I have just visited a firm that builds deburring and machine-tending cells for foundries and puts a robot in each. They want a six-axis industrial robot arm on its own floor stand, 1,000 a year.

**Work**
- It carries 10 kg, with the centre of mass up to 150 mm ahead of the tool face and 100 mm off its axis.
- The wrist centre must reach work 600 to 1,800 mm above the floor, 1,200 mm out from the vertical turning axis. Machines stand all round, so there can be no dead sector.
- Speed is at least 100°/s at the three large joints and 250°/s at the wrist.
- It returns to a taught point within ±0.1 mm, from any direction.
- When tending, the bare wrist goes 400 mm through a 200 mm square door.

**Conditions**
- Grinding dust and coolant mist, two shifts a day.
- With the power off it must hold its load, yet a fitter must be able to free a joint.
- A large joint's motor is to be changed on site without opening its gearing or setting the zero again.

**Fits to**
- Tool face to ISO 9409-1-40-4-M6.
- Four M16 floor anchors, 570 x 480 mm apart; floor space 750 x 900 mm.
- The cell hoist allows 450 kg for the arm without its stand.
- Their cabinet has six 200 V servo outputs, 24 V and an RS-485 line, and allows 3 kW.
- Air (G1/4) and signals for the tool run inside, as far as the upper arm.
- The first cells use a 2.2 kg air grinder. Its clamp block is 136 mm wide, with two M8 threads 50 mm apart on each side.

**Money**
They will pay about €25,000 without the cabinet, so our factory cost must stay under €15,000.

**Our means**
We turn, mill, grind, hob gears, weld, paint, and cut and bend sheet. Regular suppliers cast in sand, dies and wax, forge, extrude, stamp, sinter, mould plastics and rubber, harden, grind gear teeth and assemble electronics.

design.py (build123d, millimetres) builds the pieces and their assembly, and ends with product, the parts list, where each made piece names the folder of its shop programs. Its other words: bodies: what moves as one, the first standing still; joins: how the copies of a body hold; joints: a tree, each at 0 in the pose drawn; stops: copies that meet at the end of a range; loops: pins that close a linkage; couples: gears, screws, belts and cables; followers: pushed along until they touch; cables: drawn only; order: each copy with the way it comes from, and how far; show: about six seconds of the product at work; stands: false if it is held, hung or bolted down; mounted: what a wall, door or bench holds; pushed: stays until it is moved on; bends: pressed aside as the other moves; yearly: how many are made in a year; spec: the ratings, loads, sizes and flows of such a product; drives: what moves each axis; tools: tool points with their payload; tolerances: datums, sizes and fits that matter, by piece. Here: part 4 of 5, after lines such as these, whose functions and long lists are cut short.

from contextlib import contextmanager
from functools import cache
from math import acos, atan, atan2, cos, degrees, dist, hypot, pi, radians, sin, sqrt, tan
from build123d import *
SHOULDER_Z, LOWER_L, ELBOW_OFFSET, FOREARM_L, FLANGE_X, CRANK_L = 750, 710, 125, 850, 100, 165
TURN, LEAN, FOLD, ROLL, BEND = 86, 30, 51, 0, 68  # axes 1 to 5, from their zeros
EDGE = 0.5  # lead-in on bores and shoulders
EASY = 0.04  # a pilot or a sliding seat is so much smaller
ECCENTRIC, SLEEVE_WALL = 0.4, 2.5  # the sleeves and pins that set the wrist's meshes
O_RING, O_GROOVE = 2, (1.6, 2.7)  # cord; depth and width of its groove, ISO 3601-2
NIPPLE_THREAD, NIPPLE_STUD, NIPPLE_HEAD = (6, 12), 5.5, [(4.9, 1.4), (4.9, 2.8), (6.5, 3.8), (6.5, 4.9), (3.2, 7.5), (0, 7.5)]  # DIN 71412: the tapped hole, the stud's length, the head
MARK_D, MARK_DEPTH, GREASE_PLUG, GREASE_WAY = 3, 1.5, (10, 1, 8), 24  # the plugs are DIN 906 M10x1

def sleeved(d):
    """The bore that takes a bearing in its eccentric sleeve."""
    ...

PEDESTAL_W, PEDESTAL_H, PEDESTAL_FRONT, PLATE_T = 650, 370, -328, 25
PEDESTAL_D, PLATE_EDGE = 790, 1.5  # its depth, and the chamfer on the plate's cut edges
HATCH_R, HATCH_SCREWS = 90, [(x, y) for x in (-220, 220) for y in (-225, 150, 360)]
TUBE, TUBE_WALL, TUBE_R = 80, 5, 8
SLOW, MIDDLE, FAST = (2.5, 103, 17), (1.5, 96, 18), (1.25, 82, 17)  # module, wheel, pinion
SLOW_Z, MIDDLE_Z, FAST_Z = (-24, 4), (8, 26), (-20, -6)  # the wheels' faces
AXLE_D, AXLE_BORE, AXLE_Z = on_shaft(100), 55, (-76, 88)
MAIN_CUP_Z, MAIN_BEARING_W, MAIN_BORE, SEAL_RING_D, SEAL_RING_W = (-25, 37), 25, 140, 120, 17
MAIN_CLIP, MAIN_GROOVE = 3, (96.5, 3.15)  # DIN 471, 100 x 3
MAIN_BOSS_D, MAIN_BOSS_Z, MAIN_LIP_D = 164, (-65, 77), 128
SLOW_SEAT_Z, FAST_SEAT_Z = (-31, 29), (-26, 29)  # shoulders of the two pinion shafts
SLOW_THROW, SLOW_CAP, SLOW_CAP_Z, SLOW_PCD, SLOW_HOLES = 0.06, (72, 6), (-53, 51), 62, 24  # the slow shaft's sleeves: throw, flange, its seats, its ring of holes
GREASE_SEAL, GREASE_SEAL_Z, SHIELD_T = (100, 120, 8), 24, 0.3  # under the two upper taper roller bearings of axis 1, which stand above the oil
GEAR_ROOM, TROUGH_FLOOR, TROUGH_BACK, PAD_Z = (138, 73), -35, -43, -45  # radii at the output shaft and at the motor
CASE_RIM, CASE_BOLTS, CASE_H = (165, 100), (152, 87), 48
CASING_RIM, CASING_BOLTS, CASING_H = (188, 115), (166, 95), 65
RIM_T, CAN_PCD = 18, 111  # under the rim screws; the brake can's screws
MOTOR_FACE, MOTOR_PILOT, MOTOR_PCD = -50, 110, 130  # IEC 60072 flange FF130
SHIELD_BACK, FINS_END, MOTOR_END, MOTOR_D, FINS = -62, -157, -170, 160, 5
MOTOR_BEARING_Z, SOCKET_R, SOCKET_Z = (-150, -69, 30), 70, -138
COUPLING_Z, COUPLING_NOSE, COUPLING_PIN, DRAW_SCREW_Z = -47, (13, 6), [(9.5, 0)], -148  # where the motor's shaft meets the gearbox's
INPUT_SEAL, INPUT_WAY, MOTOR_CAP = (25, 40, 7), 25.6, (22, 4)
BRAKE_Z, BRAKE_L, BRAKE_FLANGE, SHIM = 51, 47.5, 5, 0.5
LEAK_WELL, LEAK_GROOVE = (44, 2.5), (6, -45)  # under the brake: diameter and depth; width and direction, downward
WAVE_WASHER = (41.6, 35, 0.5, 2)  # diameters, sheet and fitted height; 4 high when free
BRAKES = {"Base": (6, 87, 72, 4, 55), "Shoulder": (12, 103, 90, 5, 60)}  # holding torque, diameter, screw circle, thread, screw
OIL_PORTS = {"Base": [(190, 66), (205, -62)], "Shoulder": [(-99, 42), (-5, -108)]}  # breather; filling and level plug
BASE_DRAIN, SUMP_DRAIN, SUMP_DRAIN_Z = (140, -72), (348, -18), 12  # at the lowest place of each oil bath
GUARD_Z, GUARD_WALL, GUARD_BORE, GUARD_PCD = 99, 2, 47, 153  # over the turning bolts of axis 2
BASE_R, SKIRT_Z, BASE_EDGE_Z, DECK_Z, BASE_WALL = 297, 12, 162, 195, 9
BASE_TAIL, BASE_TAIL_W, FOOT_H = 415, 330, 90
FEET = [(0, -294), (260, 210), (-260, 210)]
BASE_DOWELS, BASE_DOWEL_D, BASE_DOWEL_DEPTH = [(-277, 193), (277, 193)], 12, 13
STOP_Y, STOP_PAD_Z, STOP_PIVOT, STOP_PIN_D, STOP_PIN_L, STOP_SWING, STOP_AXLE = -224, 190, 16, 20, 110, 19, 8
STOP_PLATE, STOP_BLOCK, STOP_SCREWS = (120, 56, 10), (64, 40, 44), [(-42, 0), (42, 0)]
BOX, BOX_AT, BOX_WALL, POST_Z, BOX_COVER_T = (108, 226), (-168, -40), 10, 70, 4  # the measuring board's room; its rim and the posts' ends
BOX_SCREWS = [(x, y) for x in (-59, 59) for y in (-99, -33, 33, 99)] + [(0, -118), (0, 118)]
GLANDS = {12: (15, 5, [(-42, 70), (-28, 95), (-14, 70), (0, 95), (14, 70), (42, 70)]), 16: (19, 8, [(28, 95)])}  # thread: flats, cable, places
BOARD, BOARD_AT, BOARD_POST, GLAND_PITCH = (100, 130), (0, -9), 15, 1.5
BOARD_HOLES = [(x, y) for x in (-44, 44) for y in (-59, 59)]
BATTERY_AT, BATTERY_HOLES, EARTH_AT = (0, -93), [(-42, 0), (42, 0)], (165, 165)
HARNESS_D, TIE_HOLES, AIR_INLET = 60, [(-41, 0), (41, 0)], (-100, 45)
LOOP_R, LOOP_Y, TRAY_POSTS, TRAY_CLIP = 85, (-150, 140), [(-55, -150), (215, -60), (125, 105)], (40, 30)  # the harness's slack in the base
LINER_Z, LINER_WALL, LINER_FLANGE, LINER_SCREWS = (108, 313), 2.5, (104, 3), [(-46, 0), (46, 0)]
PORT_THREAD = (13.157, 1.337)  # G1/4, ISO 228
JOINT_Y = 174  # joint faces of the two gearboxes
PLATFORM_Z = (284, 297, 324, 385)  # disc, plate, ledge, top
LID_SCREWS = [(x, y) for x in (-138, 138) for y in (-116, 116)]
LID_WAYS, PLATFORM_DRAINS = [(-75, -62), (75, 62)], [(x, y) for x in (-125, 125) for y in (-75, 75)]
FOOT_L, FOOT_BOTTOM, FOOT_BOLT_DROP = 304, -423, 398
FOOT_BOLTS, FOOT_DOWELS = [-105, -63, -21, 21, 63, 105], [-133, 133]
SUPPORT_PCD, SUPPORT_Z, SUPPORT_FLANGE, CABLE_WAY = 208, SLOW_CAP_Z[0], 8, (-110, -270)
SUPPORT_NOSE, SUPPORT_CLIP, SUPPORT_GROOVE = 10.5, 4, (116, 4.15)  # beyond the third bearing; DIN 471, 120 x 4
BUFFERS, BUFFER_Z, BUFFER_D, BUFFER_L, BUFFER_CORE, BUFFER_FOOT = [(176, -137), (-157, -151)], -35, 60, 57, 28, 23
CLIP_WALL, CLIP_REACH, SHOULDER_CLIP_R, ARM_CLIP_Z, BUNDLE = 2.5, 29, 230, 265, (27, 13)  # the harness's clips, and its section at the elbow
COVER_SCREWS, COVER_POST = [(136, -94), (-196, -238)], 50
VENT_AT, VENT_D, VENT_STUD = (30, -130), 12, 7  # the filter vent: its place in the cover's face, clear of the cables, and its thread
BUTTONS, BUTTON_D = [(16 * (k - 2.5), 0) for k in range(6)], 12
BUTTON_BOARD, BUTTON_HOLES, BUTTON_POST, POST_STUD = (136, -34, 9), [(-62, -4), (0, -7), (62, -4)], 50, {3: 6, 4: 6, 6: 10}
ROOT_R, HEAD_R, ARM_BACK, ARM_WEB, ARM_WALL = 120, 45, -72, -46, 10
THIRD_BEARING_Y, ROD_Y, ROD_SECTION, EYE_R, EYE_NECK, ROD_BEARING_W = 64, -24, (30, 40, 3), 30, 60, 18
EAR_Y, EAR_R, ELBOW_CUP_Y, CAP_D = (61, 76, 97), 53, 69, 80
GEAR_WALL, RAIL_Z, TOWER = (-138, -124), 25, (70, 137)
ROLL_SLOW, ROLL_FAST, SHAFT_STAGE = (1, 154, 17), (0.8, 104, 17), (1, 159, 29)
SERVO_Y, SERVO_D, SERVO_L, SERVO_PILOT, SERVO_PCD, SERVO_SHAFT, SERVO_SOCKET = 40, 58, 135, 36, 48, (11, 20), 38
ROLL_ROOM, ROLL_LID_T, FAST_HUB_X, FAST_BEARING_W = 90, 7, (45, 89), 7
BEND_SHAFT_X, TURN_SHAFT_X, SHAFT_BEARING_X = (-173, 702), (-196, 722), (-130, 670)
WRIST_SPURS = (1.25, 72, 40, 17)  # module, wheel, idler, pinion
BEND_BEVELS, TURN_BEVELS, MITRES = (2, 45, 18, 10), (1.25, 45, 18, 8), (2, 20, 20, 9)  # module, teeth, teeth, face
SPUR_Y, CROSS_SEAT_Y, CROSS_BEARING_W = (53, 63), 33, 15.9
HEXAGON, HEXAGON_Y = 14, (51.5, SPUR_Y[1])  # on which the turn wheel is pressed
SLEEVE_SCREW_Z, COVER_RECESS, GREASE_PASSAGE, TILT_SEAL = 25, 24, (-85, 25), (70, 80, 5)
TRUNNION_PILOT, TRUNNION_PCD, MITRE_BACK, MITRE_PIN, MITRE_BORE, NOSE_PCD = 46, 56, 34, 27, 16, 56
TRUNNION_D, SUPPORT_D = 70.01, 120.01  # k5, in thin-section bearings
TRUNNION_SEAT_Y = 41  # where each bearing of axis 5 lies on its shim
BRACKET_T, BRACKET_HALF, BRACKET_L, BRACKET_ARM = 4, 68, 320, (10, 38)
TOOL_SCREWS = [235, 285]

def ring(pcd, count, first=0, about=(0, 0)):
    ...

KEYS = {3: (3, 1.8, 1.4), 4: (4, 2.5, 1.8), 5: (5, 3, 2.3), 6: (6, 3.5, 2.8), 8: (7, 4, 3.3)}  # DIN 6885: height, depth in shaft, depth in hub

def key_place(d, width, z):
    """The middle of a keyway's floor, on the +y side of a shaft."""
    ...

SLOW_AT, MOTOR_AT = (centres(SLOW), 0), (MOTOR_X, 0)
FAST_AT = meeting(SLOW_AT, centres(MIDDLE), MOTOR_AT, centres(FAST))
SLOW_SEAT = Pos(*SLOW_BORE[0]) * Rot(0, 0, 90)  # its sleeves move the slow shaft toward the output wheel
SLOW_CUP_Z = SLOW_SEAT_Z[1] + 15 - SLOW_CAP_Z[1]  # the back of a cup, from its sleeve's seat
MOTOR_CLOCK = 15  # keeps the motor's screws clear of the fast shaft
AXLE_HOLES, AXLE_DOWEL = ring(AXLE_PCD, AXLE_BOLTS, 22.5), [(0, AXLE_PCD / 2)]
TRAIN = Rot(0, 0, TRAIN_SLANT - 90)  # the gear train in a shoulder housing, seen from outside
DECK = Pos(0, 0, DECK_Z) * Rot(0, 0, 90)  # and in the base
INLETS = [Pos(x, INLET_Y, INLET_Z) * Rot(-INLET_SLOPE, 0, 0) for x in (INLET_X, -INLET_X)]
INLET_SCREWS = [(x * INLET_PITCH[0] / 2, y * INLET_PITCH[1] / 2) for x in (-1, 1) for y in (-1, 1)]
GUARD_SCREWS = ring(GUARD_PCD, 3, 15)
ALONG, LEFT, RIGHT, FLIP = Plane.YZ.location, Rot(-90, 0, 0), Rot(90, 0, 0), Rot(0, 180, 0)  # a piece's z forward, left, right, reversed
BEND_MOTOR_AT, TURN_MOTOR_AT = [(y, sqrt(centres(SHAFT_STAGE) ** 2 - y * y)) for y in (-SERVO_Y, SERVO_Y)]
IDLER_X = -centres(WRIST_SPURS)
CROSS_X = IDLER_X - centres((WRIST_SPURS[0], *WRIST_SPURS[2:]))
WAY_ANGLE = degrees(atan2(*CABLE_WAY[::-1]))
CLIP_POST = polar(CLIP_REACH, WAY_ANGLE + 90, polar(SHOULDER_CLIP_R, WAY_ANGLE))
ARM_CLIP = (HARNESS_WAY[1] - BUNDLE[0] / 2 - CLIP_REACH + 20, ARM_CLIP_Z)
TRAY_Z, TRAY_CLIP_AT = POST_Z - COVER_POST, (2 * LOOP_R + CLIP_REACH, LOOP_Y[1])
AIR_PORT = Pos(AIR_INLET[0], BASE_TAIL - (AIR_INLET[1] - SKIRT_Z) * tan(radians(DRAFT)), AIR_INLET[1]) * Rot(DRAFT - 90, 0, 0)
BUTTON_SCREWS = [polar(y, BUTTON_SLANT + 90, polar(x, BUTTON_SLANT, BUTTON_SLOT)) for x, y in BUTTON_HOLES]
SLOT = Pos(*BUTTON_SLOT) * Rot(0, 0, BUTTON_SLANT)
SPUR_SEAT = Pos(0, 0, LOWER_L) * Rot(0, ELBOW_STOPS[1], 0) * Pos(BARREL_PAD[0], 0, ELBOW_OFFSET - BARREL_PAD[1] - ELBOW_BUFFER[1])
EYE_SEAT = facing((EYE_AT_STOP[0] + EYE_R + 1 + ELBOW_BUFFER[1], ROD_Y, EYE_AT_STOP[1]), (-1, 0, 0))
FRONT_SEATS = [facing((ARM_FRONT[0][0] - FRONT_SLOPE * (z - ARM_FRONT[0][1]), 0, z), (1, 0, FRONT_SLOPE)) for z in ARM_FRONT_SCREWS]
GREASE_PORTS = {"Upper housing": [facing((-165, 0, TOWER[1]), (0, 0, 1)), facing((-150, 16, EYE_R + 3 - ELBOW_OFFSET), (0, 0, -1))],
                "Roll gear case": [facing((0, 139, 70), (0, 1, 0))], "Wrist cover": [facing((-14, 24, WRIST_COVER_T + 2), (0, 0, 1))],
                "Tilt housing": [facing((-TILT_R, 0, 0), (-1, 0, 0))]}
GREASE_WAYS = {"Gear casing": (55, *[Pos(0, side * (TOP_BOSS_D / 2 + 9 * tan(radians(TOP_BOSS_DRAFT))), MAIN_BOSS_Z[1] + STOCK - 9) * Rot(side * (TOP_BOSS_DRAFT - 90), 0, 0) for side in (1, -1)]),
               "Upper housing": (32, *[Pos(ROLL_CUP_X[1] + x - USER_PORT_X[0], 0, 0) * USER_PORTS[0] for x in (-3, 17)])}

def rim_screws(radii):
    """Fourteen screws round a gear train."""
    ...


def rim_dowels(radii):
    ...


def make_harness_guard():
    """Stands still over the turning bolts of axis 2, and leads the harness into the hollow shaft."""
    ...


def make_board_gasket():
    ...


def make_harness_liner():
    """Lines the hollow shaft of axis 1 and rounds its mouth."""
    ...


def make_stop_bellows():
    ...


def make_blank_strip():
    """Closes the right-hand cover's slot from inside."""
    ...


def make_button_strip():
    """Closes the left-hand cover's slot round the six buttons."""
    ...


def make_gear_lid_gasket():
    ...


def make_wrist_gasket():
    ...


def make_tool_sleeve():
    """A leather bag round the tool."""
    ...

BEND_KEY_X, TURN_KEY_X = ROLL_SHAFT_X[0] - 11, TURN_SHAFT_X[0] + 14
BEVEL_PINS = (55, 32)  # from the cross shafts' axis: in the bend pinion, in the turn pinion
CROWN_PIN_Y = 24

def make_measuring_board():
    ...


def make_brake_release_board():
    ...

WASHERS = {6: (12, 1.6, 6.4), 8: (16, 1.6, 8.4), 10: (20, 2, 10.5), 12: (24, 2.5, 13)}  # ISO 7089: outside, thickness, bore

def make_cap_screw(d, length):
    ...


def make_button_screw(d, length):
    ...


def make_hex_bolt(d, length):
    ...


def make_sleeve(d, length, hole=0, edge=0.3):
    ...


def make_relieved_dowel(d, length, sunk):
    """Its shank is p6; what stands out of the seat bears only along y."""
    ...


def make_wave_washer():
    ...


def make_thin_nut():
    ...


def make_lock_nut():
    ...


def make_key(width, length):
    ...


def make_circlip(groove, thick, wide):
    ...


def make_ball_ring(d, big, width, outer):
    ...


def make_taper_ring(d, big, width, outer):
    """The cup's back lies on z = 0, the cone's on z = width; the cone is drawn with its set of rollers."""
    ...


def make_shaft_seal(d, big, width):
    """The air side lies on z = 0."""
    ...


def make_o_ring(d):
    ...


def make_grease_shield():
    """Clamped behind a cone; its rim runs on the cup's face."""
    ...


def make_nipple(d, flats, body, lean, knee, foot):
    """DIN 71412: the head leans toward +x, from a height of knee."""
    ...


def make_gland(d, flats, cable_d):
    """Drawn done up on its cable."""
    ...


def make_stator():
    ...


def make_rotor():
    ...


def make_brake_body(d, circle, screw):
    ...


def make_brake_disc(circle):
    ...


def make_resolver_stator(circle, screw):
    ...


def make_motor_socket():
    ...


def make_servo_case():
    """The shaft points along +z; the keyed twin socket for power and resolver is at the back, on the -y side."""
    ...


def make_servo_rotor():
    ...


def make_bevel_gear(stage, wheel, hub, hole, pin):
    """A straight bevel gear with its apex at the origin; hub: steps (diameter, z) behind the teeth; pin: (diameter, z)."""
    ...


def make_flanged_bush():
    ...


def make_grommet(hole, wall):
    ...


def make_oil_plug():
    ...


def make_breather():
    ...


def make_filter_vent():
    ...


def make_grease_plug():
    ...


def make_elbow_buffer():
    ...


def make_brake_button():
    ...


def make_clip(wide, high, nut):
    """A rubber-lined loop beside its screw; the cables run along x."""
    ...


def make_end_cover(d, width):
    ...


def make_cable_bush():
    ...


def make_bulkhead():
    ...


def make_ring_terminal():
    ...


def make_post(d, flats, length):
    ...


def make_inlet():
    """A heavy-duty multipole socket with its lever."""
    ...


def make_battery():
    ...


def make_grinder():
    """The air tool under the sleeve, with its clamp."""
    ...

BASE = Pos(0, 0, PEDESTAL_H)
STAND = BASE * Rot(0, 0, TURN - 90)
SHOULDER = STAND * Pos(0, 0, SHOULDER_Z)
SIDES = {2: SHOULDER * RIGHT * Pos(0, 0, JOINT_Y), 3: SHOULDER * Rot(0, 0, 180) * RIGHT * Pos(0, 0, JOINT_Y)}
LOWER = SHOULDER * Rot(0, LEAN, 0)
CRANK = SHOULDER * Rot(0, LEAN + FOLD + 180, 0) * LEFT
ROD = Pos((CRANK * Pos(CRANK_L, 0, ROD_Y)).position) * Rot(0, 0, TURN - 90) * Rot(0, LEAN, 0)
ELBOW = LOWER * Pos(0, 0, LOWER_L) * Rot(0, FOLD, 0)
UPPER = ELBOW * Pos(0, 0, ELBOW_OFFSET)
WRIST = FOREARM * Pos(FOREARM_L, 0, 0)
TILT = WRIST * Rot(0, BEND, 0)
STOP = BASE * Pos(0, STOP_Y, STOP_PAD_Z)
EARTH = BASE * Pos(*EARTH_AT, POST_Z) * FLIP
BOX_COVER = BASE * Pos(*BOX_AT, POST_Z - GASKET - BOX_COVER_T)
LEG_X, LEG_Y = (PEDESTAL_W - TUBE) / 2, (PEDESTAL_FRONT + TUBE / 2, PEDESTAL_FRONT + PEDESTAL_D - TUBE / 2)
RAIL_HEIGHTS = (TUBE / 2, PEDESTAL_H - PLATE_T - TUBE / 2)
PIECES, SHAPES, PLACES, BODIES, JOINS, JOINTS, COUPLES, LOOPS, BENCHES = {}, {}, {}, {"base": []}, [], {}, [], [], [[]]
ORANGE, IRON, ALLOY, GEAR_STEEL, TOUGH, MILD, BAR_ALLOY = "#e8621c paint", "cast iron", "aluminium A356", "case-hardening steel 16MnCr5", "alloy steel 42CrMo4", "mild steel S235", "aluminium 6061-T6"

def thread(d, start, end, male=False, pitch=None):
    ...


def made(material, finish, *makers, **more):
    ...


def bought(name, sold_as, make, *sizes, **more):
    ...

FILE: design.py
made("rubber NBR", "black rubber", make_stop_bellows, make_blank_strip, make_button_strip)
made("card", "dark grey", make_gear_lid_gasket, make_wrist_gasket, make_board_gasket)  # oil-proof gasket paper
made("PA6", "black plastic", make_harness_guard, make_harness_liner)
made("FR4", "green", make_measuring_board, make_brake_release_board)

STEEL, RUBBER = {"material": "steel C45", "finish": "steel"}, {"material": "rubber", "finish": "black rubber"}
MAIN_MOTOR = "frameless brushless servo motor 100 x 46, bore 30, 5.6 N m, 12 N m peak, 3000 rpm, 200 V 7.5 A, with thermistor"
WRIST_MOTOR = "AC servo motor 58 x 135, shaft 11 x 20, 1 N m, 3 N m peak, 3000 rpm, 200 V 2 A, with shaft seal, resolver, thermistor and 24 V brake 1.5 N m"
bought("Motor stator", MAIN_MOTOR, make_stator, material="laminated silicon steel, copper windings", finish="copper", grams=1900)
bought("Motor rotor", MAIN_MOTOR, make_rotor, material="steel ring with neodymium magnets", finish="nickel", grams=650)
for (name, (torque, d, circle, screw, _)), grams in zip(BRAKES.items(), (950, 1250)):
    brake, resolver = f"spring-applied holding brake {torque} N m, 24 V, bore 14, {d} x {BRAKE_L}, with centring friction flange", f"brushless resolver size 15, bore 10, on a centring flange of {circle + 11}"
    bought(f"{name} brake body", brake, make_brake_body, d, circle, screw, material=MILD, finish="zinc steel", grams=grams)
    bought(f"{name} brake disc", brake, make_brake_disc, circle, material="steel hub, aluminium disc with linings", finish="black", grams=grams // 12)
    bought(f"{name} resolver stator", resolver, make_resolver_stator, circle, screw, **STEEL, grams=2 * circle)
    bought(f"{name} resolver rotor", resolver, make_sleeve, 20, 16, 10, **STEEL, grams=28)
bought("Wrist motor", WRIST_MOTOR, make_servo_case, material="aluminium 6061-T6", finish="black paint", grams=1350, threads=[thread(4, (*p, 0), (*p, -9)) for p in ring(SERVO_PCD, 4, 45)])
bought("Wrist motor rotor", WRIST_MOTOR, make_servo_rotor, **STEEL, grams=290)
bought("Motor socket", "angled motor socket M16x1.5 with keyed plug, 6 poles, 400 V 16 A", make_motor_socket, material="zinc", finish="nickel", grams=120, threads=[thread(16, (0, 0, 0), (0, 0, -10), True)])
bought("Inlet socket", "heavy-duty multipole socket with keyed insert and gasket, size 16B, 42 poles, 400 V 16 A", make_inlet, material="aluminium A380", finish="grey paint", grams=380)
bought("Backup battery", "NiCd battery pack 3.6 V 1.2 Ah with resettable fuse, lugs and keyed plug", make_battery, material="ABS", finish="blue plastic", grams=130)
bought("Oil plug", "screw plug DIN 908 M16x1.5 with captive seal", make_oil_plug, **STEEL, grams=22, threads=[thread(16, (0, 0, 0), (0, 0, -10), True)])
bought("Breather", "breather plug M16x1.5 with splash baffle, filter and captive seal", make_breather, material="brass", finish="brass", grams=40, threads=[thread(16, (0, 0, 0), (0, 0, -10), True)])
bought("Grease plug", "taper screw plug DIN906 M10x1, steel, hexagon socket 5", make_grease_plug, material=MILD, finish="blackened steel", grams=3.9,
       threads=[thread(GREASE_PLUG[0], (0, 0, 0), (0, 0, -GREASE_PLUG[2]), True, GREASE_PLUG[1])])
bought("Grease nipple", "grease nipple M6, DIN 71412 A, straight", make_nipple, NIPPLE_THREAD[0], 7, 3, 0, 3, 0, material=MILD, finish="zinc steel", grams=3.1,
       threads=[thread(NIPPLE_THREAD[0], (0, 0, 0), (0, 0, -NIPPLE_STUD), True)])
bought("Angled nipple", "grease nipple M10x1, DIN 71412 B, 45 degrees", make_nipple, GREASE_PLUG[0], 11, 8, 45, 4.5, 6, material=MILD, finish="zinc steel", grams=9.8,
       threads=[thread(GREASE_PLUG[0], (0, 0, 0), (0, 0, -NIPPLE_STUD), True, GREASE_PLUG[1])])
bought("Grease shield", "Nilos ring 32005 XAV, sheet 0.3", make_grease_shield, material="steel DC01", finish="zinc steel", grams=3)
bought("Stop buffer", "polyurethane rubber buffer sleeve 28 x 60 x 34, 90 Shore A", make_sleeve, BUFFER_D, BUFFER_L - BUFFER_FOOT, BUFFER_CORE + EASY, **RUBBER, grams=90)
bought("Elbow buffer", "conical polyurethane rubber stop buffer 40 x 40, 90 Shore A, on a steel plate with stud M8 x 10", make_elbow_buffer, material="rubber", finish="#e8621c plastic", grams=70,
       threads=[thread(8, (0, 0, 0), (0, 0, -10), True)])
bought("Brake button", "sealed push button 12 mm, momentary, IP67, 24 V 2 A, with solder pins", make_brake_button, material="PBT-GF30", finish="grey plastic", grams=3)
bought("Wave washer", "wave spring washer for bearing 6004, 41.6 x 35 x 0.5, 75 N", make_wave_washer, material="spring steel", finish="bright steel", grams=1.6, flexible=True)
bought("Trunnion shim", "shim ring for the outer ring of a bearing, 80 x 90 x 0.5", make_sleeve, 89.9, SHIM, 80.1, 0, **STEEL, grams=5)
bought("Sleeve washer", "thick washer DIN 7349 M5, 5.3 x 15 x 2", make_sleeve, 15, 2, 5.3, 0, **STEEL, grams=2.4)
bought("Elbow cap", "sealing end cover VK 80 x 10, nbr on a steel insert", make_end_cover, CAP_D, 10, **RUBBER, grams=62)
bought("Motor cap", "sealing end cover VK 22 x 4, nbr on a steel insert", make_end_cover, *MOTOR_CAP, **RUBBER, grams=3)
bought("Shaft cap", "sealing end cover VK 55 x 10, nbr on a steel insert", make_end_cover, AXLE_BORE, 10, **RUBBER, grams=33)
bought("Filter vent", "pressure vent plug M12x1.5 with filter membrane and captive seal, IP67", make_filter_vent, material="PA6", finish="black plastic", grams=3,
       threads=[thread(VENT_D, (0, 0, 0), (0, 0, -VENT_STUD), True, GLAND_PITCH)])
bought("Cable bush", "split rubber cable bush for a hole of 44, cut to grip the harness", make_cable_bush, **RUBBER, grams=32)
bought("Earth terminal", "sheet crimp lug DIN 46234 4-2.5", make_ring_terminal, material="copper", finish="tin", grams=1.2)
for name, sold_as, mouth in (("Air port", "bulkhead coupling M16x1.5, G1/4 outside, push-in 6 inside, 10 bar", [thread(PORT_THREAD[0], (0, 0, 6), (0, 0, -4), pitch=PORT_THREAD[1])]),
                             ("User socket", "panel socket M16x1.5, 12 poles, keyed, 50 V", [])):
    bought(name, sold_as, make_bulkhead, material="brass", finish="nickel", grams=22, threads=[thread(16, (0, 0, 0), (0, 0, -12), True), *mouth])
bought("Elbow lock nut", "self-locking shaft nut KMK6, M30x1.5", make_lock_nut, **STEEL, grams=55, threads=[thread(30, (0, 0, 0), (0, 0, 9), pitch=1.5)])
PIN_NUT = bought("Pin nut with thread lock", "ISO4035 M16x1.5", make_thin_nut)
bought("Shaft bush", "flanged sintered bush 10 x 14 x 10", make_flanged_bush, material="phosphor bronze", finish="bronze", grams=7)
bought("Air grinder", "pneumatic straight grinder with clamp block", make_grinder, material="aluminium 6061-T6", finish="black paint", grams=2200,
       threads=[thread(8, (FLANGE_X + sum(BRACKET_ARM) / 2, s * BRACKET_HALF, z), (FLANGE_X + sum(BRACKET_ARM) / 2, s * (BRACKET_HALF - 16), z)) for s in (1, -1) for z in TOOL_SCREWS])
bought("Tool sleeve", "protective tool sleeve, sewn leather", make_tool_sleeve, material="leather", finish="black rubber", grams=550)
for name, d, flats, length in (("Cover post", 6, 10, COVER_POST), ("Board post", 3, 5.5, BUTTON_POST), ("Short post", 4, 7, BOARD_POST)):
    bought(name, f"hexagon standoff M{d} x {length}, male and female", make_post, d, flats, length, material="free-cutting steel 11SMnPb30", finish="zinc steel", grams=round(flats**2 * length / 150),
           threads=[thread(d, (0, 0, 0), (0, 0, -POST_STUD[d]), True), thread(d, (0, 0, length), (0, 0, length - 12))])
CROWN_HUB, CROSS_FROM_ELBOW = [(26, CROSS_SEAT_Y - 3), (20, CROSS_SEAT_Y)], FOREARM_L + CROSS_X
for name, stage, wheel, hub, hole, pin, grams in (  # stock gears, hardened and lapped: the shop has no bevel generator
        ("Bend crown gear", BEND_BEVELS, True, CROWN_HUB, 12, (4, CROWN_PIN_Y), 260), ("Turn crown gear", TURN_BEVELS, True, CROWN_HUB, 12, (4, CROWN_PIN_Y), 130),
        ("Bend bevel pinion", BEND_BEVELS, False, [(29, 60), (26, CROSS_FROM_ELBOW - SHAFT_BEARING_X[1] - 12)], 20.04, (4, BEVEL_PINS[0]), 85),
        ("Turn bevel pinion", TURN_BEVELS, False, [(17, CROSS_FROM_ELBOW - BEND_SHAFT_X[1] - 1.1)], 10.02, (3, BEVEL_PINS[1]), 28),
        ("Mitre gear", MITRES, True, [(30, MITRE_BACK - 3), (24, MITRE_BACK)], MITRE_BORE, (5, MITRE_PIN), 90)):
    bought(name, f"hardened straight bevel gear, module {stage[0]}, {stage[2 - wheel]} teeth, ratio {stage[1] / stage[2]:g} to 1", make_bevel_gear, stage, wheel, hub, hole, pin,
           material=GEAR_STEEL, finish="steel", grams=grams)


# ================================================================ Placing: every copy has a place, a link and a step in the order of assembly

UP, DOWN = (0, 0, 1), (0, 0, -1)


def point(frame, *at):
    return list((frame * Pos(*at or (0, 0, 0))).position)


def heading(frame, way=UP):
    return (frame * Pos(*way)).position - frame.position


def spots(frame, points, z, turn=Location()):
    return [frame * Pos(x, y, z) * turn for x, y in points]


def place(piece, body, at, on=None, how="press"):
    PLACES.setdefault(piece, []).append(at)
    name = f"{piece}-{len(PLACES[piece])}"
    BODIES.setdefault(body, []).append(name)
    if on:
        JOINS.append([name, on, how])
    return name


def step(names, frame, way, travel, path=None):
    moves = {"path": [list(heading(frame, move)) for move in path]} if path else {"from": list(heading(frame, way)), "travel": travel}
    BENCHES[-1].append({"put": names, **(moves if BENCHES[-1] else {})})


def put(piece, body, *places, way=UP, travel=60, on=None, how="press", path=None):
    """Fits copies of a piece; the way they come from is in the piece's own coordinates."""
    names = [place(piece, body, at, on, how) for at in places]
    step(names, places[0], way, travel, path)
    return names[0]


@contextmanager
def bench(name, frame, way, travel):
    """What is built aside and then fitted as one."""
    BENCHES.append([])
    yield
    steps = BENCHES.pop()
    first = not BENCHES[-1]
    BENCHES[-1].append({"group": name, "steps": steps})
    BENCHES[-1].append({"put": ["@" + name]} if first else {"put": ["@" + name], "from": list(heading(frame, way).normalized()), "travel": travel})


def screws(d, length, body, places, kind="ISO4762", travel=None, path=None, washers=False, lock=False):
    """Screws are 10.9 and tightened to torque, to that of 8.8 where they bear on aluminium; washers are hardened; the short button screws get thread lock."""
    if washers:
        put(bought(f"Washer M{d}", f"ISO7089 M{d}", make_sleeve, *WASHERS[d], 0), body, *places, travel=travel or length + 25, path=path)
        places = [at * Pos(0, 0, WASHERS[d][1]) for at in places]
    title, make = {"ISO4762": ("Cap screw", make_cap_screw), "ISO7380": ("Button screw", make_button_screw), "ISO4017": ("Hexagon bolt", make_hex_bolt)}[kind]
    return put(bought(f"{title} M{d}x{length}" + " with thread lock" * (lock or kind == "ISO7380"), f"{kind} M{d}x{length}", make, d, length), body, *places,
               travel=travel or length + 25, path=path)


def dowels(d, length, body, places, on, travel=None):
    return put(bought(f"Dowel pin {d}x{length}", f"ISO2338 {d}x{length}", make_sleeve, d, length, 0, d / 10), body, *places, on=on, travel=travel or length + 5)


def dowel_pair(d, length, sunk, body, places, on):
    """A round and a relieved pin, one behind the other along x, so that the two pieces need not be reamed together."""
    dowels(d, length, body, places[:1], on)
    put(bought(f"Relieved dowel {d}x{length}", f"diamond locating pin {d} p6 x {length}, hardened and ground", make_relieved_dowel, d, length, sunk,
               material="tool steel O1", finish="ground steel", grams=round(d * d * length / 175)), body, places[1], on=on, travel=length + 5)


def spring_pin(d, length):
    """Drawn as it sits; free it is 5 to 7% thicker, and so holds itself in a turning shaft."""
    return bought(f"Spring pin {d}x{length}", f"coiled spring pin, heavy duty, ISO 8748, {d} x {length}", make_sleeve, d, length, d / 2, d / 12,
                  material="spring steel", finish="blackened steel", grams=round(d * d * length / 216, 1))


def cross_pin(d, length, body, frame, z, *through):
    pin = put(spring_pin(d, length), body, frame * Pos(0, -length / 2, z) * LEFT, travel=length + 5)
    JOINS.extend([pin, name, "press"] for name in through)


def key(d, width, length, body, frame, z, on):
    name = bought(f"Key {width}x{length}", f"parallel key DIN6885 A {width} x {KEYS[width][0]} x {length}", make_key, width, length, **STEEL, grams=round(width * width * length / 140, 1))
    put(name, body, frame * key_place(d, width, z).location, travel=10, on=on)


def circlip(d, body, at, on):
    groove, thick, wide, grams = {120: (SUPPORT_GROOVE[0], SUPPORT_CLIP, 10.2, 86), 100: (MAIN_GROOVE[0], MAIN_CLIP, 9, 52), 20: (19, 1.2, 2.6, 1.3), 10: (9.6, 1, 1.8, 0.4)}[d]
    name = bought(f"Circlip {d}", f"shaft circlip DIN 471 {d} x {thick}", make_circlip, groove, thick, wide, material="spring steel", finish="blackened steel", grams=grams)
    put(name, body, at, travel=20, on=on, how="snap")


def shim(d, big, body, at, way=UP, travel=60, thick=SHIM):
    """Picked at assembly for the thickness that preloads a pair of taper roller bearings, or sets a pair of bevel gears."""
    put(bought(f"Shim {d}" + f"x{thick:g}" * (thick != SHIM), f"shim ring DIN 988 {d} x {big:g} x {thick:g}", make_sleeve, big - 0.1, thick, d + 0.1, 0, **STEEL, grams=round((big * big - d * d) * thick / 162)),
        body, at, way=way, travel=travel)


def seal(d, big, width, body, at, on, way=DOWN, travel=40):
    """A shaft goes through the lip over a fitting sleeve."""
    return put(bought(f"Shaft seal {d}" + f"x{big}" * ((d, big, width) == TILT_SEAL), f"rotary shaft seal {d} x {big} x {width}, type A, nbr", make_shaft_seal, d, big, width, material="rubber NBR", finish="black rubber",
                      grams=round((big * big - d * d) * width / 600)), body, at, way=way, travel=travel, on=on)


def o_ring(bore_d, body, at, way=UP):
    d = round(bore_d - 2 * O_RING)
    put(bought(f"O-ring {d}", f"ORING {d}x{O_RING}", make_o_ring, d), body, at, way=way, travel=25)


def nipple_and_vent(piece, body, frame):
    _, nipple, vent = GREASE_WAYS[piece]
    put("Grease nipple", body, frame * nipple, travel=15)
    screws(NIPPLE_THREAD[0], 10, body, [frame * vent], travel=15)


def grease_plugs(piece, body, frame):
    for port in GREASE_PORTS[piece]:
        put("Grease plug", body, frame * port, travel=15)


def grommet(hole, wall, body, places, on):
    put(bought(f"Grommet {hole}x{wall}", f"open cable grommet for a hole of {hole} in a wall of {wall}", make_grommet, hole, wall, **RUBBER, grams=round(hole * (wall + 12) / 170)),
        body, *places, travel=20, on=on, how="snap")


def clip(wide, high, body, at, wall=0, path=None):
    """Screwed onto a post; or, with a nut of its own, from behind a wall."""
    nut = {"threads": [thread(6, (0, 0, CLIP_WALL), (0, 0, CLIP_WALL + 5))]} if wall else {}
    put(bought(f"Harness clip {wide}", f"rubber-lined steel harness clip {wide} x {high}, {'with weld nut' if wall else 'for'} M6", make_clip, wide, high, bool(wall),
               material=MILD, finish="zinc steel", grams=22, **nut), body, at, path=path)
    screws(6, 20 if wall > 3 else 12, body, [at * Pos(0, 0, -wall) * FLIP if wall else at * Pos(0, 0, CLIP_WALL)], "ISO7380")


DEEP_GROOVE, DOUBLE_ROW = "sealed deep groove ball", "sealed double row angular contact ball"
BEARINGS = {"6203": (17, 40, 12, DEEP_GROOVE, 4.75), "6204": (20, 47, 14), "22204": (20, 47, ROD_BEARING_W, "sealed spherical roller", 40),
            "6002": (15, 32, 9, DEEP_GROOVE, 2.85), "6004": (20, 42, 12, DEEP_GROOVE, 5), "6005": (25, 47, 12, DEEP_GROOVE, 6.5), "6903": (17, 30, FAST_BEARING_W, DEEP_GROOVE, 2.5),
            "6804": (20, 32, 7, DEEP_GROOVE, 2.45), "61814": (70, 90, 10, "sealed thin section ball", 13), "61824": (120, 150, 16, "sealed thin section ball", 28),
            "3202": (15, 35, CROSS_BEARING_W, DOUBLE_ROW, 6.8), "3203": (17, 40, 17.5, DOUBLE_ROW, 8.8), "3804": (20, 32, 10, DOUBLE_ROW, 4.8),
            "32005": (25, 47, 15, "taper roller", 32.5), "30207": (35, 72, 18.25, "taper roller", 56), "32914": (70, 100, 20, "taper roller", 112), "32920": (100, 140, 25, "taper roller", 204)}


def race(number, side, at, link, on):
    """One ring of a bearing, and the copy that it is pressed on or in, or None where it slides. Clearance C3 leaves room for two pressed rings."""
    d, big, width, *kind = BEARINGS[number]
    sold_as = f"{kind[0]} bearing {number}{' C3' * ('sealed' in kind[0])}, {d} x {big} x {width}, static {kind[1]} kN" if kind else f"BEARING {number}"
    make, sizes = make_taper_ring if "taper" in sold_as else make_ball_ring, (d, big, width, side == "outer")
    more = {"material": "bearing steel 100Cr6", "finish": "ground steel", "grams": round(make(*sizes).volume * 0.007)} if kind else {}
    return place(bought(f"Bearing {number} {side} ring", sold_as, make, *sizes, **more), link, at, on)


def bearing(number, at, inner, outer, way=UP, travel=60):
    """The press bears on the ring that is tight. Where a second tight ring can't be backed, its seat is warmed or its shaft chilled, and it slides home."""
    step([race(number, "inner", at, *inner), race(number, "outer", at, *outer)], at, way, travel)


def cup(number, at, link, on, travel=60):
    """The rings of a taper roller bearing come apart, and each is pressed by itself."""
    step([race(number, "outer", at, link, on)], at, UP, travel)


def cone(number, at, link, on, way=UP, travel=60):
    step([race(number, "inner", at, link, on)], at, way, travel)


def hinge(name, on, moves, frame, z=0, **more):
    JOINTS[name] = {"name": name, "type": "hinge", "on": on, "moves": moves, "at": point(frame, 0, 0, z), "axis": list(heading(frame)), **more}


def geared(name, on, frame, z, teeth, drive, mate, mate_teeth, between):
    """Hinges a gear's link, couples it to its mate's joint, and gives its frame turned so that the teeth mesh."""
    own, other = heading(frame), heading(mate)
    if abs(own.dot(other)) > 0.5:
        apart = mate.position - frame.position
        toward = (apart - own * apart.dot(own)).normalized()
        back = -toward
    else:
        toward, back = other, own
    sense = round(own.cross(toward).dot(other.cross(back)))
    angle, mate_angle = (degrees(atan2(v.dot(heading(f, (0, 1, 0))), v.dot(heading(f, (1, 0, 0))))) for f, v in ((frame, toward), (mate, back)))
    hinge(name, on, name, frame, z)
    COUPLES.append({"follows": name, "drive": drive, "ratio": sense * round(other.dot(Vector(JOINTS[drive]["axis"]))) * mate_teeth / teeth, "between": between})
    return frame * Rot(0, 0, (angle - (sense * mate_angle * mate_teeth + 180) / teeth) % (360 / teeth))


def keyed(wheel, shaft, on, frame, d, z):
    """A wheel that meshes in one link while its shaft runs in the next."""
    hinge(wheel, on, wheel, frame, z)
    LOOPS.append({"between": [wheel, shaft], "at": point(frame, 0, d / 2, z), "axis": list(heading(frame))})


# The ranges are the bare robot's: the controller narrows those of axes 2, 5 and 6 where this tool would meet the wrist or the pedestal
hinge("axis 1", "base", "stand", STAND, DECK_Z, range=[-180 - TURN, 180 - TURN])
hinge("axis 2", "stand", "lower arm", SHOULDER * LEFT, range=[-110 - LEAN, 100 - LEAN])
hinge("axis 3", "lower arm", "upper arm", ELBOW * LEFT, range=[-60 - FOLD, 60 - FOLD])
hinge("axis 4", "upper arm", "forearm", UPPER * ALONG, 70, range=[-200 - ROLL, 200 - ROLL])
hinge("axis 5", "forearm", "tilt", WRIST * LEFT, range=[-120 - BEND, 120 - BEND])
hinge("axis 6", "tilt", "flange", TILT * ALONG, 55, range=[-200, 200])
AXES = list(JOINTS)
for axis in AXES:  # while one axis moves, the controller holds the others
    JOINTS[axis]["after"] = {other: 0 for other in AXES if other != axis}
hinge("crank", "stand", "crank", CRANK, JOINT_Y)
hinge("rod", "crank", "rod", ROD * LEFT)
hinge("stop pin", "base", "stop pin", STOP * Pos(0, 0, STOP_PIVOT) * LEFT, range=[-STOP_SWING, STOP_SWING], holds_by=["Stop bellows-1", "Stop pin-1"])
LOOPS.append({"between": ["rod", "upper arm"], "at": point(ROD, 0, 0, LOWER_L), "axis": list(heading(CRANK))})

def fit_gear_train(n, frame, fixed, moving, joint, trough, lid_piece, bolts, height, output):
    """The drive of axis n, from the output wheel back to the motor, its brake and its resolver. Flange sealant closes the lid's face."""
    slow, fast, rotor = f"slow shaft {n}", f"fast shaft {n}", f"rotor {n}"
    wheel, slow_shaft, fast_shaft, input_shaft, motor_shaft = (f"{piece}-{n}" for piece in ("Output wheel", "Slow shaft", "Fast shaft", "Input shaft", "Motor shaft"))
    at_slow = geared(slow, fixed, frame * Pos(*SLOW_AT), 0, SLOW[2], joint, output, SLOW[1], [slow_shaft, wheel])
    at_fast = geared(fast, fixed, frame * Pos(*FAST_AT), 0, MIDDLE[2], slow, at_slow, MIDDLE[1], [fast_shaft, f"Middle wheel-{n}"])
    at_rotor = geared(rotor, fixed, frame * Pos(*MOTOR_AT), -63, FAST[2], fast, at_fast, FAST[1], [input_shaft, f"Fast wheel-{n}"])
    motor, brake = frame * Pos(*MOTOR_AT) * Rot(0, 0, MOTOR_CLOCK + (135 if n > 1 else -45)), frame * Pos(*MOTOR_AT, BRAKE_Z)
    cups, size = [frame * Pos(0, 0, MAIN_CUP_Z[0]) * FLIP, frame * Pos(0, 0, MAIN_CUP_Z[1])], "Shoulder" if n > 1 else "Base"
    slow_cups = [at_slow * Pos(0, 0, SLOW_SEAT_Z[0] - 15), at_slow * Pos(0, 0, SLOW_SEAT_Z[1] + 15 + SHIELD_T * (n == 1)) * FLIP]
    sleeves = [frame * SLOW_SEAT * Pos(0, 0, z) * Rot(turn, 0, 0) for z, turn in zip(SLOW_CAP_Z, (180, 0))]

    def close_axle(at, housing):
        cone("32920", at, moving, wheel)
        put("Seal ring", moving, at * Pos(0, 0, MAIN_BEARING_W), on=wheel)
        shim(round(AXLE_D), SEAL_RING_D, moving, at * Pos(0, 0, MAIN_BEARING_W + SEAL_RING_W))
        circlip(round(AXLE_D), moving, at * Pos(0, 0, MAIN_BEARING_W + SEAL_RING_W + SHIM), wheel)
        seal(SEAL_RING_D, MAIN_BORE, 12, fixed, at * Pos(0, 0, MAIN_BEARING_W + 14) * FLIP, housing)

    cup("32920", cups[0], fixed, trough)
    seal(*INPUT_SEAL, fixed, motor * Pos(0, 0, MOTOR_FACE + 4), trough)
    put("Output wheel", moving, output, travel=100)
    close_axle(cups[0], trough)
    with bench(f"pinion shafts {n}", frame, UP, 100):  # let down together, in mesh
        put("Fast shaft", fast, at_fast)
        key(20, 6, 14, fast, at_fast, (FAST_SEAT_Z[0] + FAST_Z[1]) / 2, fast_shaft)
        put("Fast wheel", fast, at_fast, way=DOWN, on=fast_shaft)
        for z, way in ((FAST_SEAT_Z[0] - 12, DOWN), (FAST_SEAT_Z[1], UP)):
            bearing("6203", at_fast * Pos(0, 0, z), (fast, fast_shaft), (fixed, None), way)
        with bench(slow, frame, (SLOW_AT[0] - FAST_AT[0], -FAST_AT[1], 0), 60):
            put("Slow shaft", slow, at_slow)
            key(30, 8, 18, slow, at_slow, (MIDDLE_Z[0] + SLOW_SEAT_Z[1]) / 2, slow_shaft)
            put("Middle wheel", slow, at_slow, on=slow_shaft)
            if n == 1:
                put("Grease shield", slow, at_slow * Pos(0, 0, SLOW_SEAT_Z[1]))
            cone("32005", slow_cups[1], slow, slow_shaft, DOWN)
    cone("32005", slow_cups[0], slow, slow_shaft, DOWN)  # through the sleeve's bore
    dowel_pair(8, 20, 10, fixed, spots(frame, rim_dowels(bolts), -10), trough)
    with bench(f"lid {n}", frame, UP, 110):
        lid = put(lid_piece, fixed, frame)
        if n == 1:  # the oil stands at the middle wheel, and what lies above it runs in grease
            seal(*GREASE_SEAL, fixed, frame * Pos(0, 0, GREASE_SEAL_Z), lid, UP, 70)
            nipple_and_vent(lid_piece, fixed, frame)
        cup("32920", cups[1], fixed, lid)
    screws(10, 40, fixed, spots(frame, rim_screws(bolts), RIM_T), washers=True)
    for piece, at in zip(("Breather", "Oil plug"), spots(frame, OIL_PORTS[size], height + 3)):
        put(piece, fixed, at)
    put("Oil plug", fixed, frame * (Pos(*SUMP_DRAIN, height + 3) if n > 1 else Pos(*BASE_DRAIN, MOTOR_FACE) * FLIP))
    close_axle(cups[1], lid)
    # With the gearbox closed, both sleeves are turned to the same hole, which keeps the shaft parallel, until a gauge at the output shows 0.02 of play in the last mesh
    for at, at_cup, greased in zip(sleeves, slow_cups, (False, n == 1)):
        with bench(f"sleeve {len(PLACES.get('Slow sleeve', [])) + 1}", at, UP, 50):
            sleeve = put("Slow sleeve", fixed, at)
            shim(37, 47, fixed, at_cup * FLIP, DOWN, thick=round(SHIM - SHIELD_T * greased, 1))
            cup("32005", at_cup, fixed, sleeve)
            o_ring(sleeved(47), fixed, at * Pos(0, 0, SLOW_CUP_Z / 2), DOWN)
        screws(5, 16, fixed, spots(at, ring(SLOW_PCD, 6), SLOW_CAP[1]))
        put("Angled nipple" if greased else "Grease plug", fixed, at * Pos(0, 0, SLOW_CAP[1]) * Rot(0, 0, -90), travel=30)
    put("Input shaft", rotor, at_rotor, way=DOWN, travel=170)
    with bench(f"motor {n}", frame, DOWN, 170 if n == 1 else 40):
        housing = put("Motor housing", fixed, motor)
        put("Wave washer", fixed, motor * Pos(0, 0, MOTOR_BEARING_Z[0] - 12 - WAVE_WASHER[3]), travel=110)
        put("Motor stator", fixed, motor, travel=90, on=housing)
        with bench(rotor, frame, UP, 110):
            put("Motor shaft", rotor, at_rotor)
            put("Motor rotor", rotor, at_rotor, way=DOWN, travel=80, on=motor_shaft, how="glue")
            bearing("6004", at_rotor * Pos(0, 0, MOTOR_BEARING_Z[0] - 12), (rotor, motor_shaft), (fixed, None), DOWN)
            with bench(f"shield {n}", frame, UP, 40):  # pressed on by the inner ring, through the shield's bore
                bearing("6005", at_rotor * Pos(0, 0, MOTOR_BEARING_Z[1]), (rotor, motor_shaft), (fixed, put("Motor shield", fixed, motor)), DOWN)
            dowels(3, 8, rotor, spots(at_rotor, COUPLING_PIN, COUPLING_Z - 5), motor_shaft)
        screws(5, 16, fixed, spots(motor, ring(MOTOR_PCD, 2, 90), MOTOR_FACE - 6))
        put("Motor socket", fixed, motor * Pos(0, -SOCKET_R, SOCKET_Z) * RIGHT * Rot(0, 0, 180))
    screws(8, 120, fixed, spots(motor, ring(MOTOR_PCD, 4, 45), FINS_END, FLIP), travel=122)
    screws(8, 120, rotor, [at_rotor * Pos(0, 0, DRAW_SCREW_Z) * FLIP], travel=145)
    bearing("6002", at_rotor * Pos(0, 0, MOTOR_BEARING_Z[2]), (rotor, input_shaft), (fixed, None), travel=90)
    seal(15, 32, 7, fixed, brake * Pos(0, 0, -LEAK_WELL[1] - EDGE) * FLIP, lid, travel=80)
    key(14, 5, 16, rotor, at_rotor, BRAKE_Z + 10, input_shaft)
    _, _, circle, screw, length = BRAKES[size]
    step([place(f"{size} brake body", fixed, brake), place(f"{size} brake disc", rotor, at_rotor * Pos(0, 0, BRAKE_Z), input_shaft)], frame, UP, 75)
    step([place(f"{size} resolver stator", fixed, brake * Pos(0, 0, BRAKE_L)), place(f"{size} resolver rotor", rotor, at_rotor * Pos(0, 0, BRAKE_Z + BRAKE_L + 3), input_shaft)], frame, UP, 40)
    screws(screw, length, fixed, spots(brake, ring(circle, 3, 90), BRAKE_L + 2))
    put("Motor cap", fixed, motor * Pos(0, 0, MOTOR_END + MOTOR_CAP[1]) * FLIP, travel=15, on=housing)  # till now a mandrel has backed the shaft against the press


def fit_pedestal():
    middle, height = sum(LEG_Y) / 2, (PEDESTAL_H - PLATE_T) / 2
    put("Pedestal leg", "base", Pos(-LEG_X, LEG_Y[0], height))
    put("Cross rail", "base", *[Pos(0, LEG_Y[0], z) * ALONG for z in RAIL_HEIGHTS], on="Pedestal leg-1", how="weld")
    put("Pedestal leg", "base", Pos(LEG_X, LEG_Y[0], height), way=(1, 0, 0))
    for k, x in enumerate((-LEG_X, LEG_X)):
        put("Side rail", "base", *[Pos(x, middle, z) * LEFT for z in RAIL_HEIGHTS], on=f"Pedestal leg-{k + 1}", how="weld")
        leg = put("Pedestal leg", "base", Pos(x, LEG_Y[1], height), way=(0, 1, 0))
        JOINS.extend([f"Side rail-{2 * k + i}", leg, "weld"] for i in (1, 2))
    put("Cross rail", "base", *[Pos(0, LEG_Y[1], z) * ALONG for z in RAIL_HEIGHTS], way=(1, 0, 0), travel=100)
    JOINS.extend([f"Cross rail-{rail}", f"Pedestal leg-{leg}", "weld"] for rail, leg in ((1, 2), (2, 2), (3, 3), (4, 3), (3, 4), (4, 4)))  # MIG
    plate = put("Pedestal plate", "base", BASE * Pos(0, 0, -PLATE_T))
    JOINS.extend([plate, f"Pedestal leg-{k}", "weld"] for k in range(1, 5))
    JOINS.extend([plate, f"{rail}-{k}", "weld"] for rail in ("Cross rail", "Side rail") for k in (2, 4))


def fit_base():
    dowel_pair(BASE_DOWEL_D, 36, PLATE_T, "base", spots(BASE, BASE_DOWELS, -PLATE_T), "Pedestal plate-1")
    with bench("base unit", BASE, UP, 100):
        base = put("Base", "base", BASE)
        fit_gear_train(1, BASE * DECK, "base", "stand", "axis 1", base, "Gear casing", CASING_BOLTS, CASING_H, STAND * Pos(0, 0, DECK_Z))
        dowels(8, 20, "stand", spots(STAND, AXLE_DOWEL, DECK_Z + AXLE_Z[1] - 10), "Output wheel-1")
        put("Platform", "stand", STAND)
        screws(12, 190, "stand", spots(STAND, AXLE_HOLES, DECK_Z + AXLE_Z[0], FLIP), "ISO4017")
        put("Harness liner", "stand", STAND, travel=280)
        screws(4, 12, "stand", spots(STAND, LINER_SCREWS, LINER_Z[1] + LINER_FLANGE[1]))
        lid = put("Platform lid", "stand", STAND * Pos(0, 0, PLATFORM_Z[3]))
        grommet(HARNESS_D, 3, "stand", spots(STAND, LID_WAYS, PLATFORM_Z[3]), lid)
        screws(6, 12, "stand", spots(STAND, LID_SCREWS, PLATFORM_Z[3] + 3), "ISO7380")
        with bench("stop", STOP, (0, -1, 0), 120):
            bracket = put("Stop bracket", "base", STOP)
            put("Stop pin", "stop pin", STOP * Pos(0, 0, STOP_PIVOT))
            put(bought("Stop pivot", "hardened dowel pin 8 m6 x 40, steel, ISO 8734", make_sleeve, STOP_AXLE, STOP_BLOCK[1], 0, 0.8, material="bearing steel 100Cr6", finish="ground steel", grams=16),
                "base", STOP * Pos(0, -STOP_BLOCK[1] / 2, STOP_PIVOT) * LEFT, on=bracket)
        screws(8, 25, "base", spots(STOP, STOP_SCREWS, STOP_PLATE[2]))
        put("Stop bellows", "base", STOP * Pos(0, 0, 4), travel=130, on=bracket)
        for inlet in INLETS:
            put("Inlet socket", "base", BASE * inlet * Pos(0, 0, -4))
            screws(4, 12, "base", spots(BASE * inlet, INLET_SCREWS, 0))
        with bench("measuring unit", BASE, DOWN, 110):
            put("Board cover", "base", BOX_COVER)
            inside = BOX_COVER * Pos(0, 0, BOX_COVER_T)
            put("Board gasket", "base", inside)
            for d, (flats, cable_d, places) in GLANDS.items():
                put(bought(f"Cable gland M{d}", f"low polyamide cable gland M{d}x{GLAND_PITCH}, IP68, for a cable of {cable_d}", make_gland, d, flats, cable_d, material="PA6",
                           finish="grey plastic", grams=round(d * d / 40, 1), threads=[thread(d, (0, 0, 0), (0, 0, -7), True, GLAND_PITCH)]), "base", *spots(BOX_COVER, places, 0, FLIP))
            put("Backup battery", "base", inside * Pos(*BATTERY_AT))
            screws(4, 6, "base", spots(inside * Pos(*BATTERY_AT), BATTERY_HOLES, 2))
            put("Short post", "base", *spots(inside * Pos(*BOARD_AT), BOARD_HOLES, 0))
            put("Measuring board", "base", inside * Pos(*BOARD_AT, BOARD_POST))
            screws(4, 10, "base", spots(inside * Pos(*BOARD_AT), BOARD_HOLES, BOARD_POST + 1.6))
        screws(4, 12, "base", spots(BOX_COVER, BOX_SCREWS, 0, FLIP))
        put("Earth terminal", "base", EARTH)
        screws(4, 10, "base", [EARTH * Pos(0, 0, 0.8)])
        put("Air port", "base", BASE * AIR_PORT)
        put("Cover post", "base", *spots(BASE, TRAY_POSTS, POST_Z, FLIP))
        with bench("tray", BASE, DOWN, 70):
            put("Harness tray", "base", BASE * Pos(0, 0, TRAY_Z - 3))
            clip(*TRAY_CLIP, "base", BASE * Pos(*TRAY_CLIP_AT, TRAY_Z) * Rot(0, 0, -90), 3)
        screws(6, 12, "base", spots(BASE, TRAY_POSTS, TRAY_Z - 3, FLIP), "ISO7380")
    hatch = BASE * Pos(0, 0, -PLATE_T - 2)
    put("Hatch cover", "base", hatch, path=[(0, 0, -TUBE - 20), (0, -PEDESTAL_D, 0)])
    screws(6, 12, "base", spots(hatch, HATCH_SCREWS, 0, FLIP), "ISO7380")
    screws(20, 110, "base", spots(BASE, FEET, FOOT_H - 1))


def fit_shoulder_gearbox(n, moving, joint, output):
    side = SIDES[n]
    dowel_pair(8, 20, 10, "stand", spots(side, [(x, -FOOT_BOLT_DROP) for x in FOOT_DOWELS], PAD_Z - 10), "Platform-1")
    with bench(f"gearbox {n}", side, UP, 200):
        housing = put("Shoulder housing", "stand", side)
        fit_gear_train(n, side * TRAIN, "stand", moving, joint, housing, "Gearcase", CASE_BOLTS, CASE_H, output)
        dowels(8, 20, moving, spots(output, AXLE_DOWEL, AXLE_Z[0] + 10, FLIP), f"Output wheel-{n}")
        if moving == "crank":
            put("Board post", "stand", *spots(side, BUTTON_SCREWS, 0))
            with bench("brake release", side, UP, 60):
                board = put("Brake release board", "stand", side * SLOT * Pos(0, 0, BUTTON_POST))
                put("Brake button", "stand", *spots(side * SLOT, BUTTONS, BUTTON_POST + 1.6), on=board, how="solder")
            screws(3, 12, "stand", spots(side, BUTTON_SCREWS, BUTTON_POST + 1.6))
        else:
            for at in spots(side, BUFFERS, BUFFER_Z, FLIP):
                put("Stop buffer", "stand", at * Pos(0, 0, BUFFER_FOOT), on=put("Buffer post", "stand", at), how="glue")
            put("Cover post", "stand", side * Pos(*CLIP_POST))
            clip(54, 7, "stand", side * Pos(*CLIP_POST, COVER_POST) * Rot(0, 0, WAY_ANGLE))
        grommet(50, 10, "stand", [side * Pos(*CABLE_WAY, TROUGH_BACK)], housing)
    screws(12, 55, "stand", spots(side, [(x, -FOOT_BOLT_DROP) for x in FOOT_BOLTS], -15), washers=True)


def fit_lower_arm():
    right, left = LOWER * RIGHT * Pos(0, 0, JOINT_Y), CRANK * Pos(0, 0, JOINT_Y)
    fit_shoulder_gearbox(2, "lower arm", "axis 2", right)
    put("Lower arm", "lower arm", LOWER, way=(0, 1, 0))
    screws(12, 190, "lower arm", spots(right, AXLE_HOLES, AXLE_Z[1]), "ISO4017")
    put("Harness guard", "stand", SIDES[2] * TRAIN)
    screws(4, 12, "stand", spots(SIDES[2] * TRAIN, GUARD_SCREWS, MAIN_BOSS_Z[1] + GUARD_WALL))
    for seat in (SPUR_SEAT, EYE_SEAT):
        put("Elbow buffer", "lower arm", LOWER * seat)
    screws(6, 12, "lower arm", [LOWER * seat for seat in FRONT_SEATS], "ISO7380")  # they close two threads for the user's equipment
    clip(*BUNDLE, "lower arm", LOWER * Plane((ARM_WEB + ARM_WALL, *ARM_CLIP), UP, (1, 0, 0)).location, ARM_WALL, [(0, 0, 3), (-110, 0, 0), (0, 0, -90)])
    crank = put("Crank", "crank", CRANK, path=[(0, 0, -48), (260, 0, 0)])
    with bench("parallel rod", ROD, (-1, 0, 0), 100):
        tube = put("Rod tube", "rod", ROD * Pos(0, 0, LOWER_L / 2))
        ends = [ROD * Pos(0, 0, z) * side * Rot(0, 0, 90) for z, side in ((0, RIGHT), (LOWER_L, LEFT))]  # the two shoulders face each other
        eyes = [put("Rod eye", "rod", end, way=(-1, 0, 0), on=tube, how="weld") for end in ends]  # TIG
        for end, eye, pin in zip(ends, eyes, (("crank", "Crank pin-1"), ("upper arm", "Tail pin-1"))):
            bearing("22204", end * Pos(0, 0, -ROD_BEARING_W / 2), pin, ("rod", eye))
    put("Crank pin", "crank", CRANK * Pos(CRANK_L, 0, 0), travel=110, on=crank)
    put(PIN_NUT, "crank", ROD * RIGHT * Pos(0, 0, ROD_BEARING_W / 2), travel=30)
    with bench("third bearing", SIDES[3], UP, 60):
        support = put("Bearing support", "stand", SIDES[3])
        bearing("61824", SIDES[3] * Pos(0, 0, THIRD_BEARING_Y - JOINT_Y), ("stand", support), ("lower arm", "Lower arm-1"), DOWN)
        circlip(round(SUPPORT_D), "stand", SIDES[3] * Pos(0, 0, THIRD_BEARING_Y - JOINT_Y - SUPPORT_GROOVE[1] + SUPPORT_CLIP) * FLIP, support)
    fit_shoulder_gearbox(3, "crank", "crank", left)
    screws(12, 190, "crank", spots(left, AXLE_HOLES, AXLE_Z[1]), "ISO4017")
    put("Shaft cap", "crank", left * Pos(0, 0, AXLE_Z[1] - 11), on="Output wheel-3")  # keeps the lower arm's dust out of the cover
    bolts = spots(SIDES[3], ring(SUPPORT_PCD, 6, 90), SUPPORT_Z - SUPPORT_FLANGE, FLIP)
    for half, way in ((bolts[:3], 1), (bolts[3:], -1)):
        screws(8, 25, "stand", half, "ISO4017", path=[(0, 0, 29), (way * 320, 0, 0)], lock=True)


# The wrist's two gear trains, each from its axis back to its motor
FLANGE, AXIAL = TILT * ALONG, UPPER * ALONG
MITRE = geared("mitre shaft", "tilt", TILT * LEFT, 43, MITRES[1], "axis 6", FLANGE, MITRES[2], ["Mitre gear-2", "Mitre gear-1"])
keyed("turn wheel", "mitre shaft", "forearm", MITRE, HEXAGON, sum(HEXAGON_Y) / 2)
TRAINS = {}
for n, (use, side, drive, wheel, bevels, motor_at, d, key_x) in enumerate((("bend", RIGHT, "axis 5", TILT * RIGHT, BEND_BEVELS, BEND_MOTOR_AT, 20, BEND_KEY_X),
                                                                             ("turn", LEFT, "turn wheel", MITRE, TURN_BEVELS, TURN_MOTOR_AT, 10, TURN_KEY_X)), 1):
    Use = use.capitalize()
    idler = geared(f"{use} idler", "forearm", WRIST * Pos(IDLER_X, 0, 0) * side, 58, WRIST_SPURS[2], drive, wheel, WRIST_SPURS[1], [f"Idler-{n}", f"{Use} wheel-1"])
    cross = geared(f"{use} cross shaft", "forearm", WRIST * Pos(CROSS_X, 0, 0) * side * Rot(0, 0, 80), 40, WRIST_SPURS[3], f"{use} idler", idler, WRIST_SPURS[2], [f"Cross shaft-{n}", f"Idler-{n}"])
    bevel = geared(f"{use} shaft", "forearm", WRIST * Pos(CROSS_X, 0, 0) * ALONG * FLIP, 68, bevels[2], f"{use} cross shaft", cross, bevels[1], [f"{Use} bevel pinion-1", f"{Use} crown gear-1"])
    shaft = bevel * FLIP * Pos(0, 0, -CROSS_FROM_ELBOW)
    keyed(f"{use} drive wheel", f"{use} shaft", "upper arm", shaft, d, key_x)
    motor = AXIAL * Pos(*motor_at, GEAR_WALL[1]) * FLIP
    rotor = geared(f"rotor {n + 4}", "upper arm", motor, -10, SHAFT_STAGE[2], f"{use} drive wheel", shaft, SHAFT_STAGE[1], [f"{Use} motor pinion-1", f"{Use} drive wheel-1"])
    TRAINS[use] = {"side": side, "idler": idler, "cross": cross, "bevel": bevel, "shaft": shaft, "motor": motor, "rotor": rotor}


def eccentric(x, side):
    """A bore in the fork, a little above its gear's axis; the frame's x points at that axis."""
    return WRIST * Pos(x, 0, ECCENTRIC) * Rot(0, 90, 0) * side


def trunnion_shim(side):
    """The two are picked for a light preload, with the tilt housing in the middle of the fork."""
    put("Trunnion shim", "forearm", WRIST * side * Pos(0, 0, TRUNNION_SEAT_Y - SHIM))


def fit_trunnion(piece, side, fork):
    """The trunnion lies on the press's table and takes its bearing by the inner ring. The fork's eye is warmed to 80 C, which opens it by 0.1, and the outer ring slides home."""
    with bench(f"{piece.lower()} with bearing", TILT * side, UP, 60):
        trunnion = put(piece, "tilt", TILT * side)
        bearing("61814", WRIST * side * Pos(0, 0, TRUNNION_SEAT_Y), ("tilt", trunnion), ("forearm", fork), DOWN)
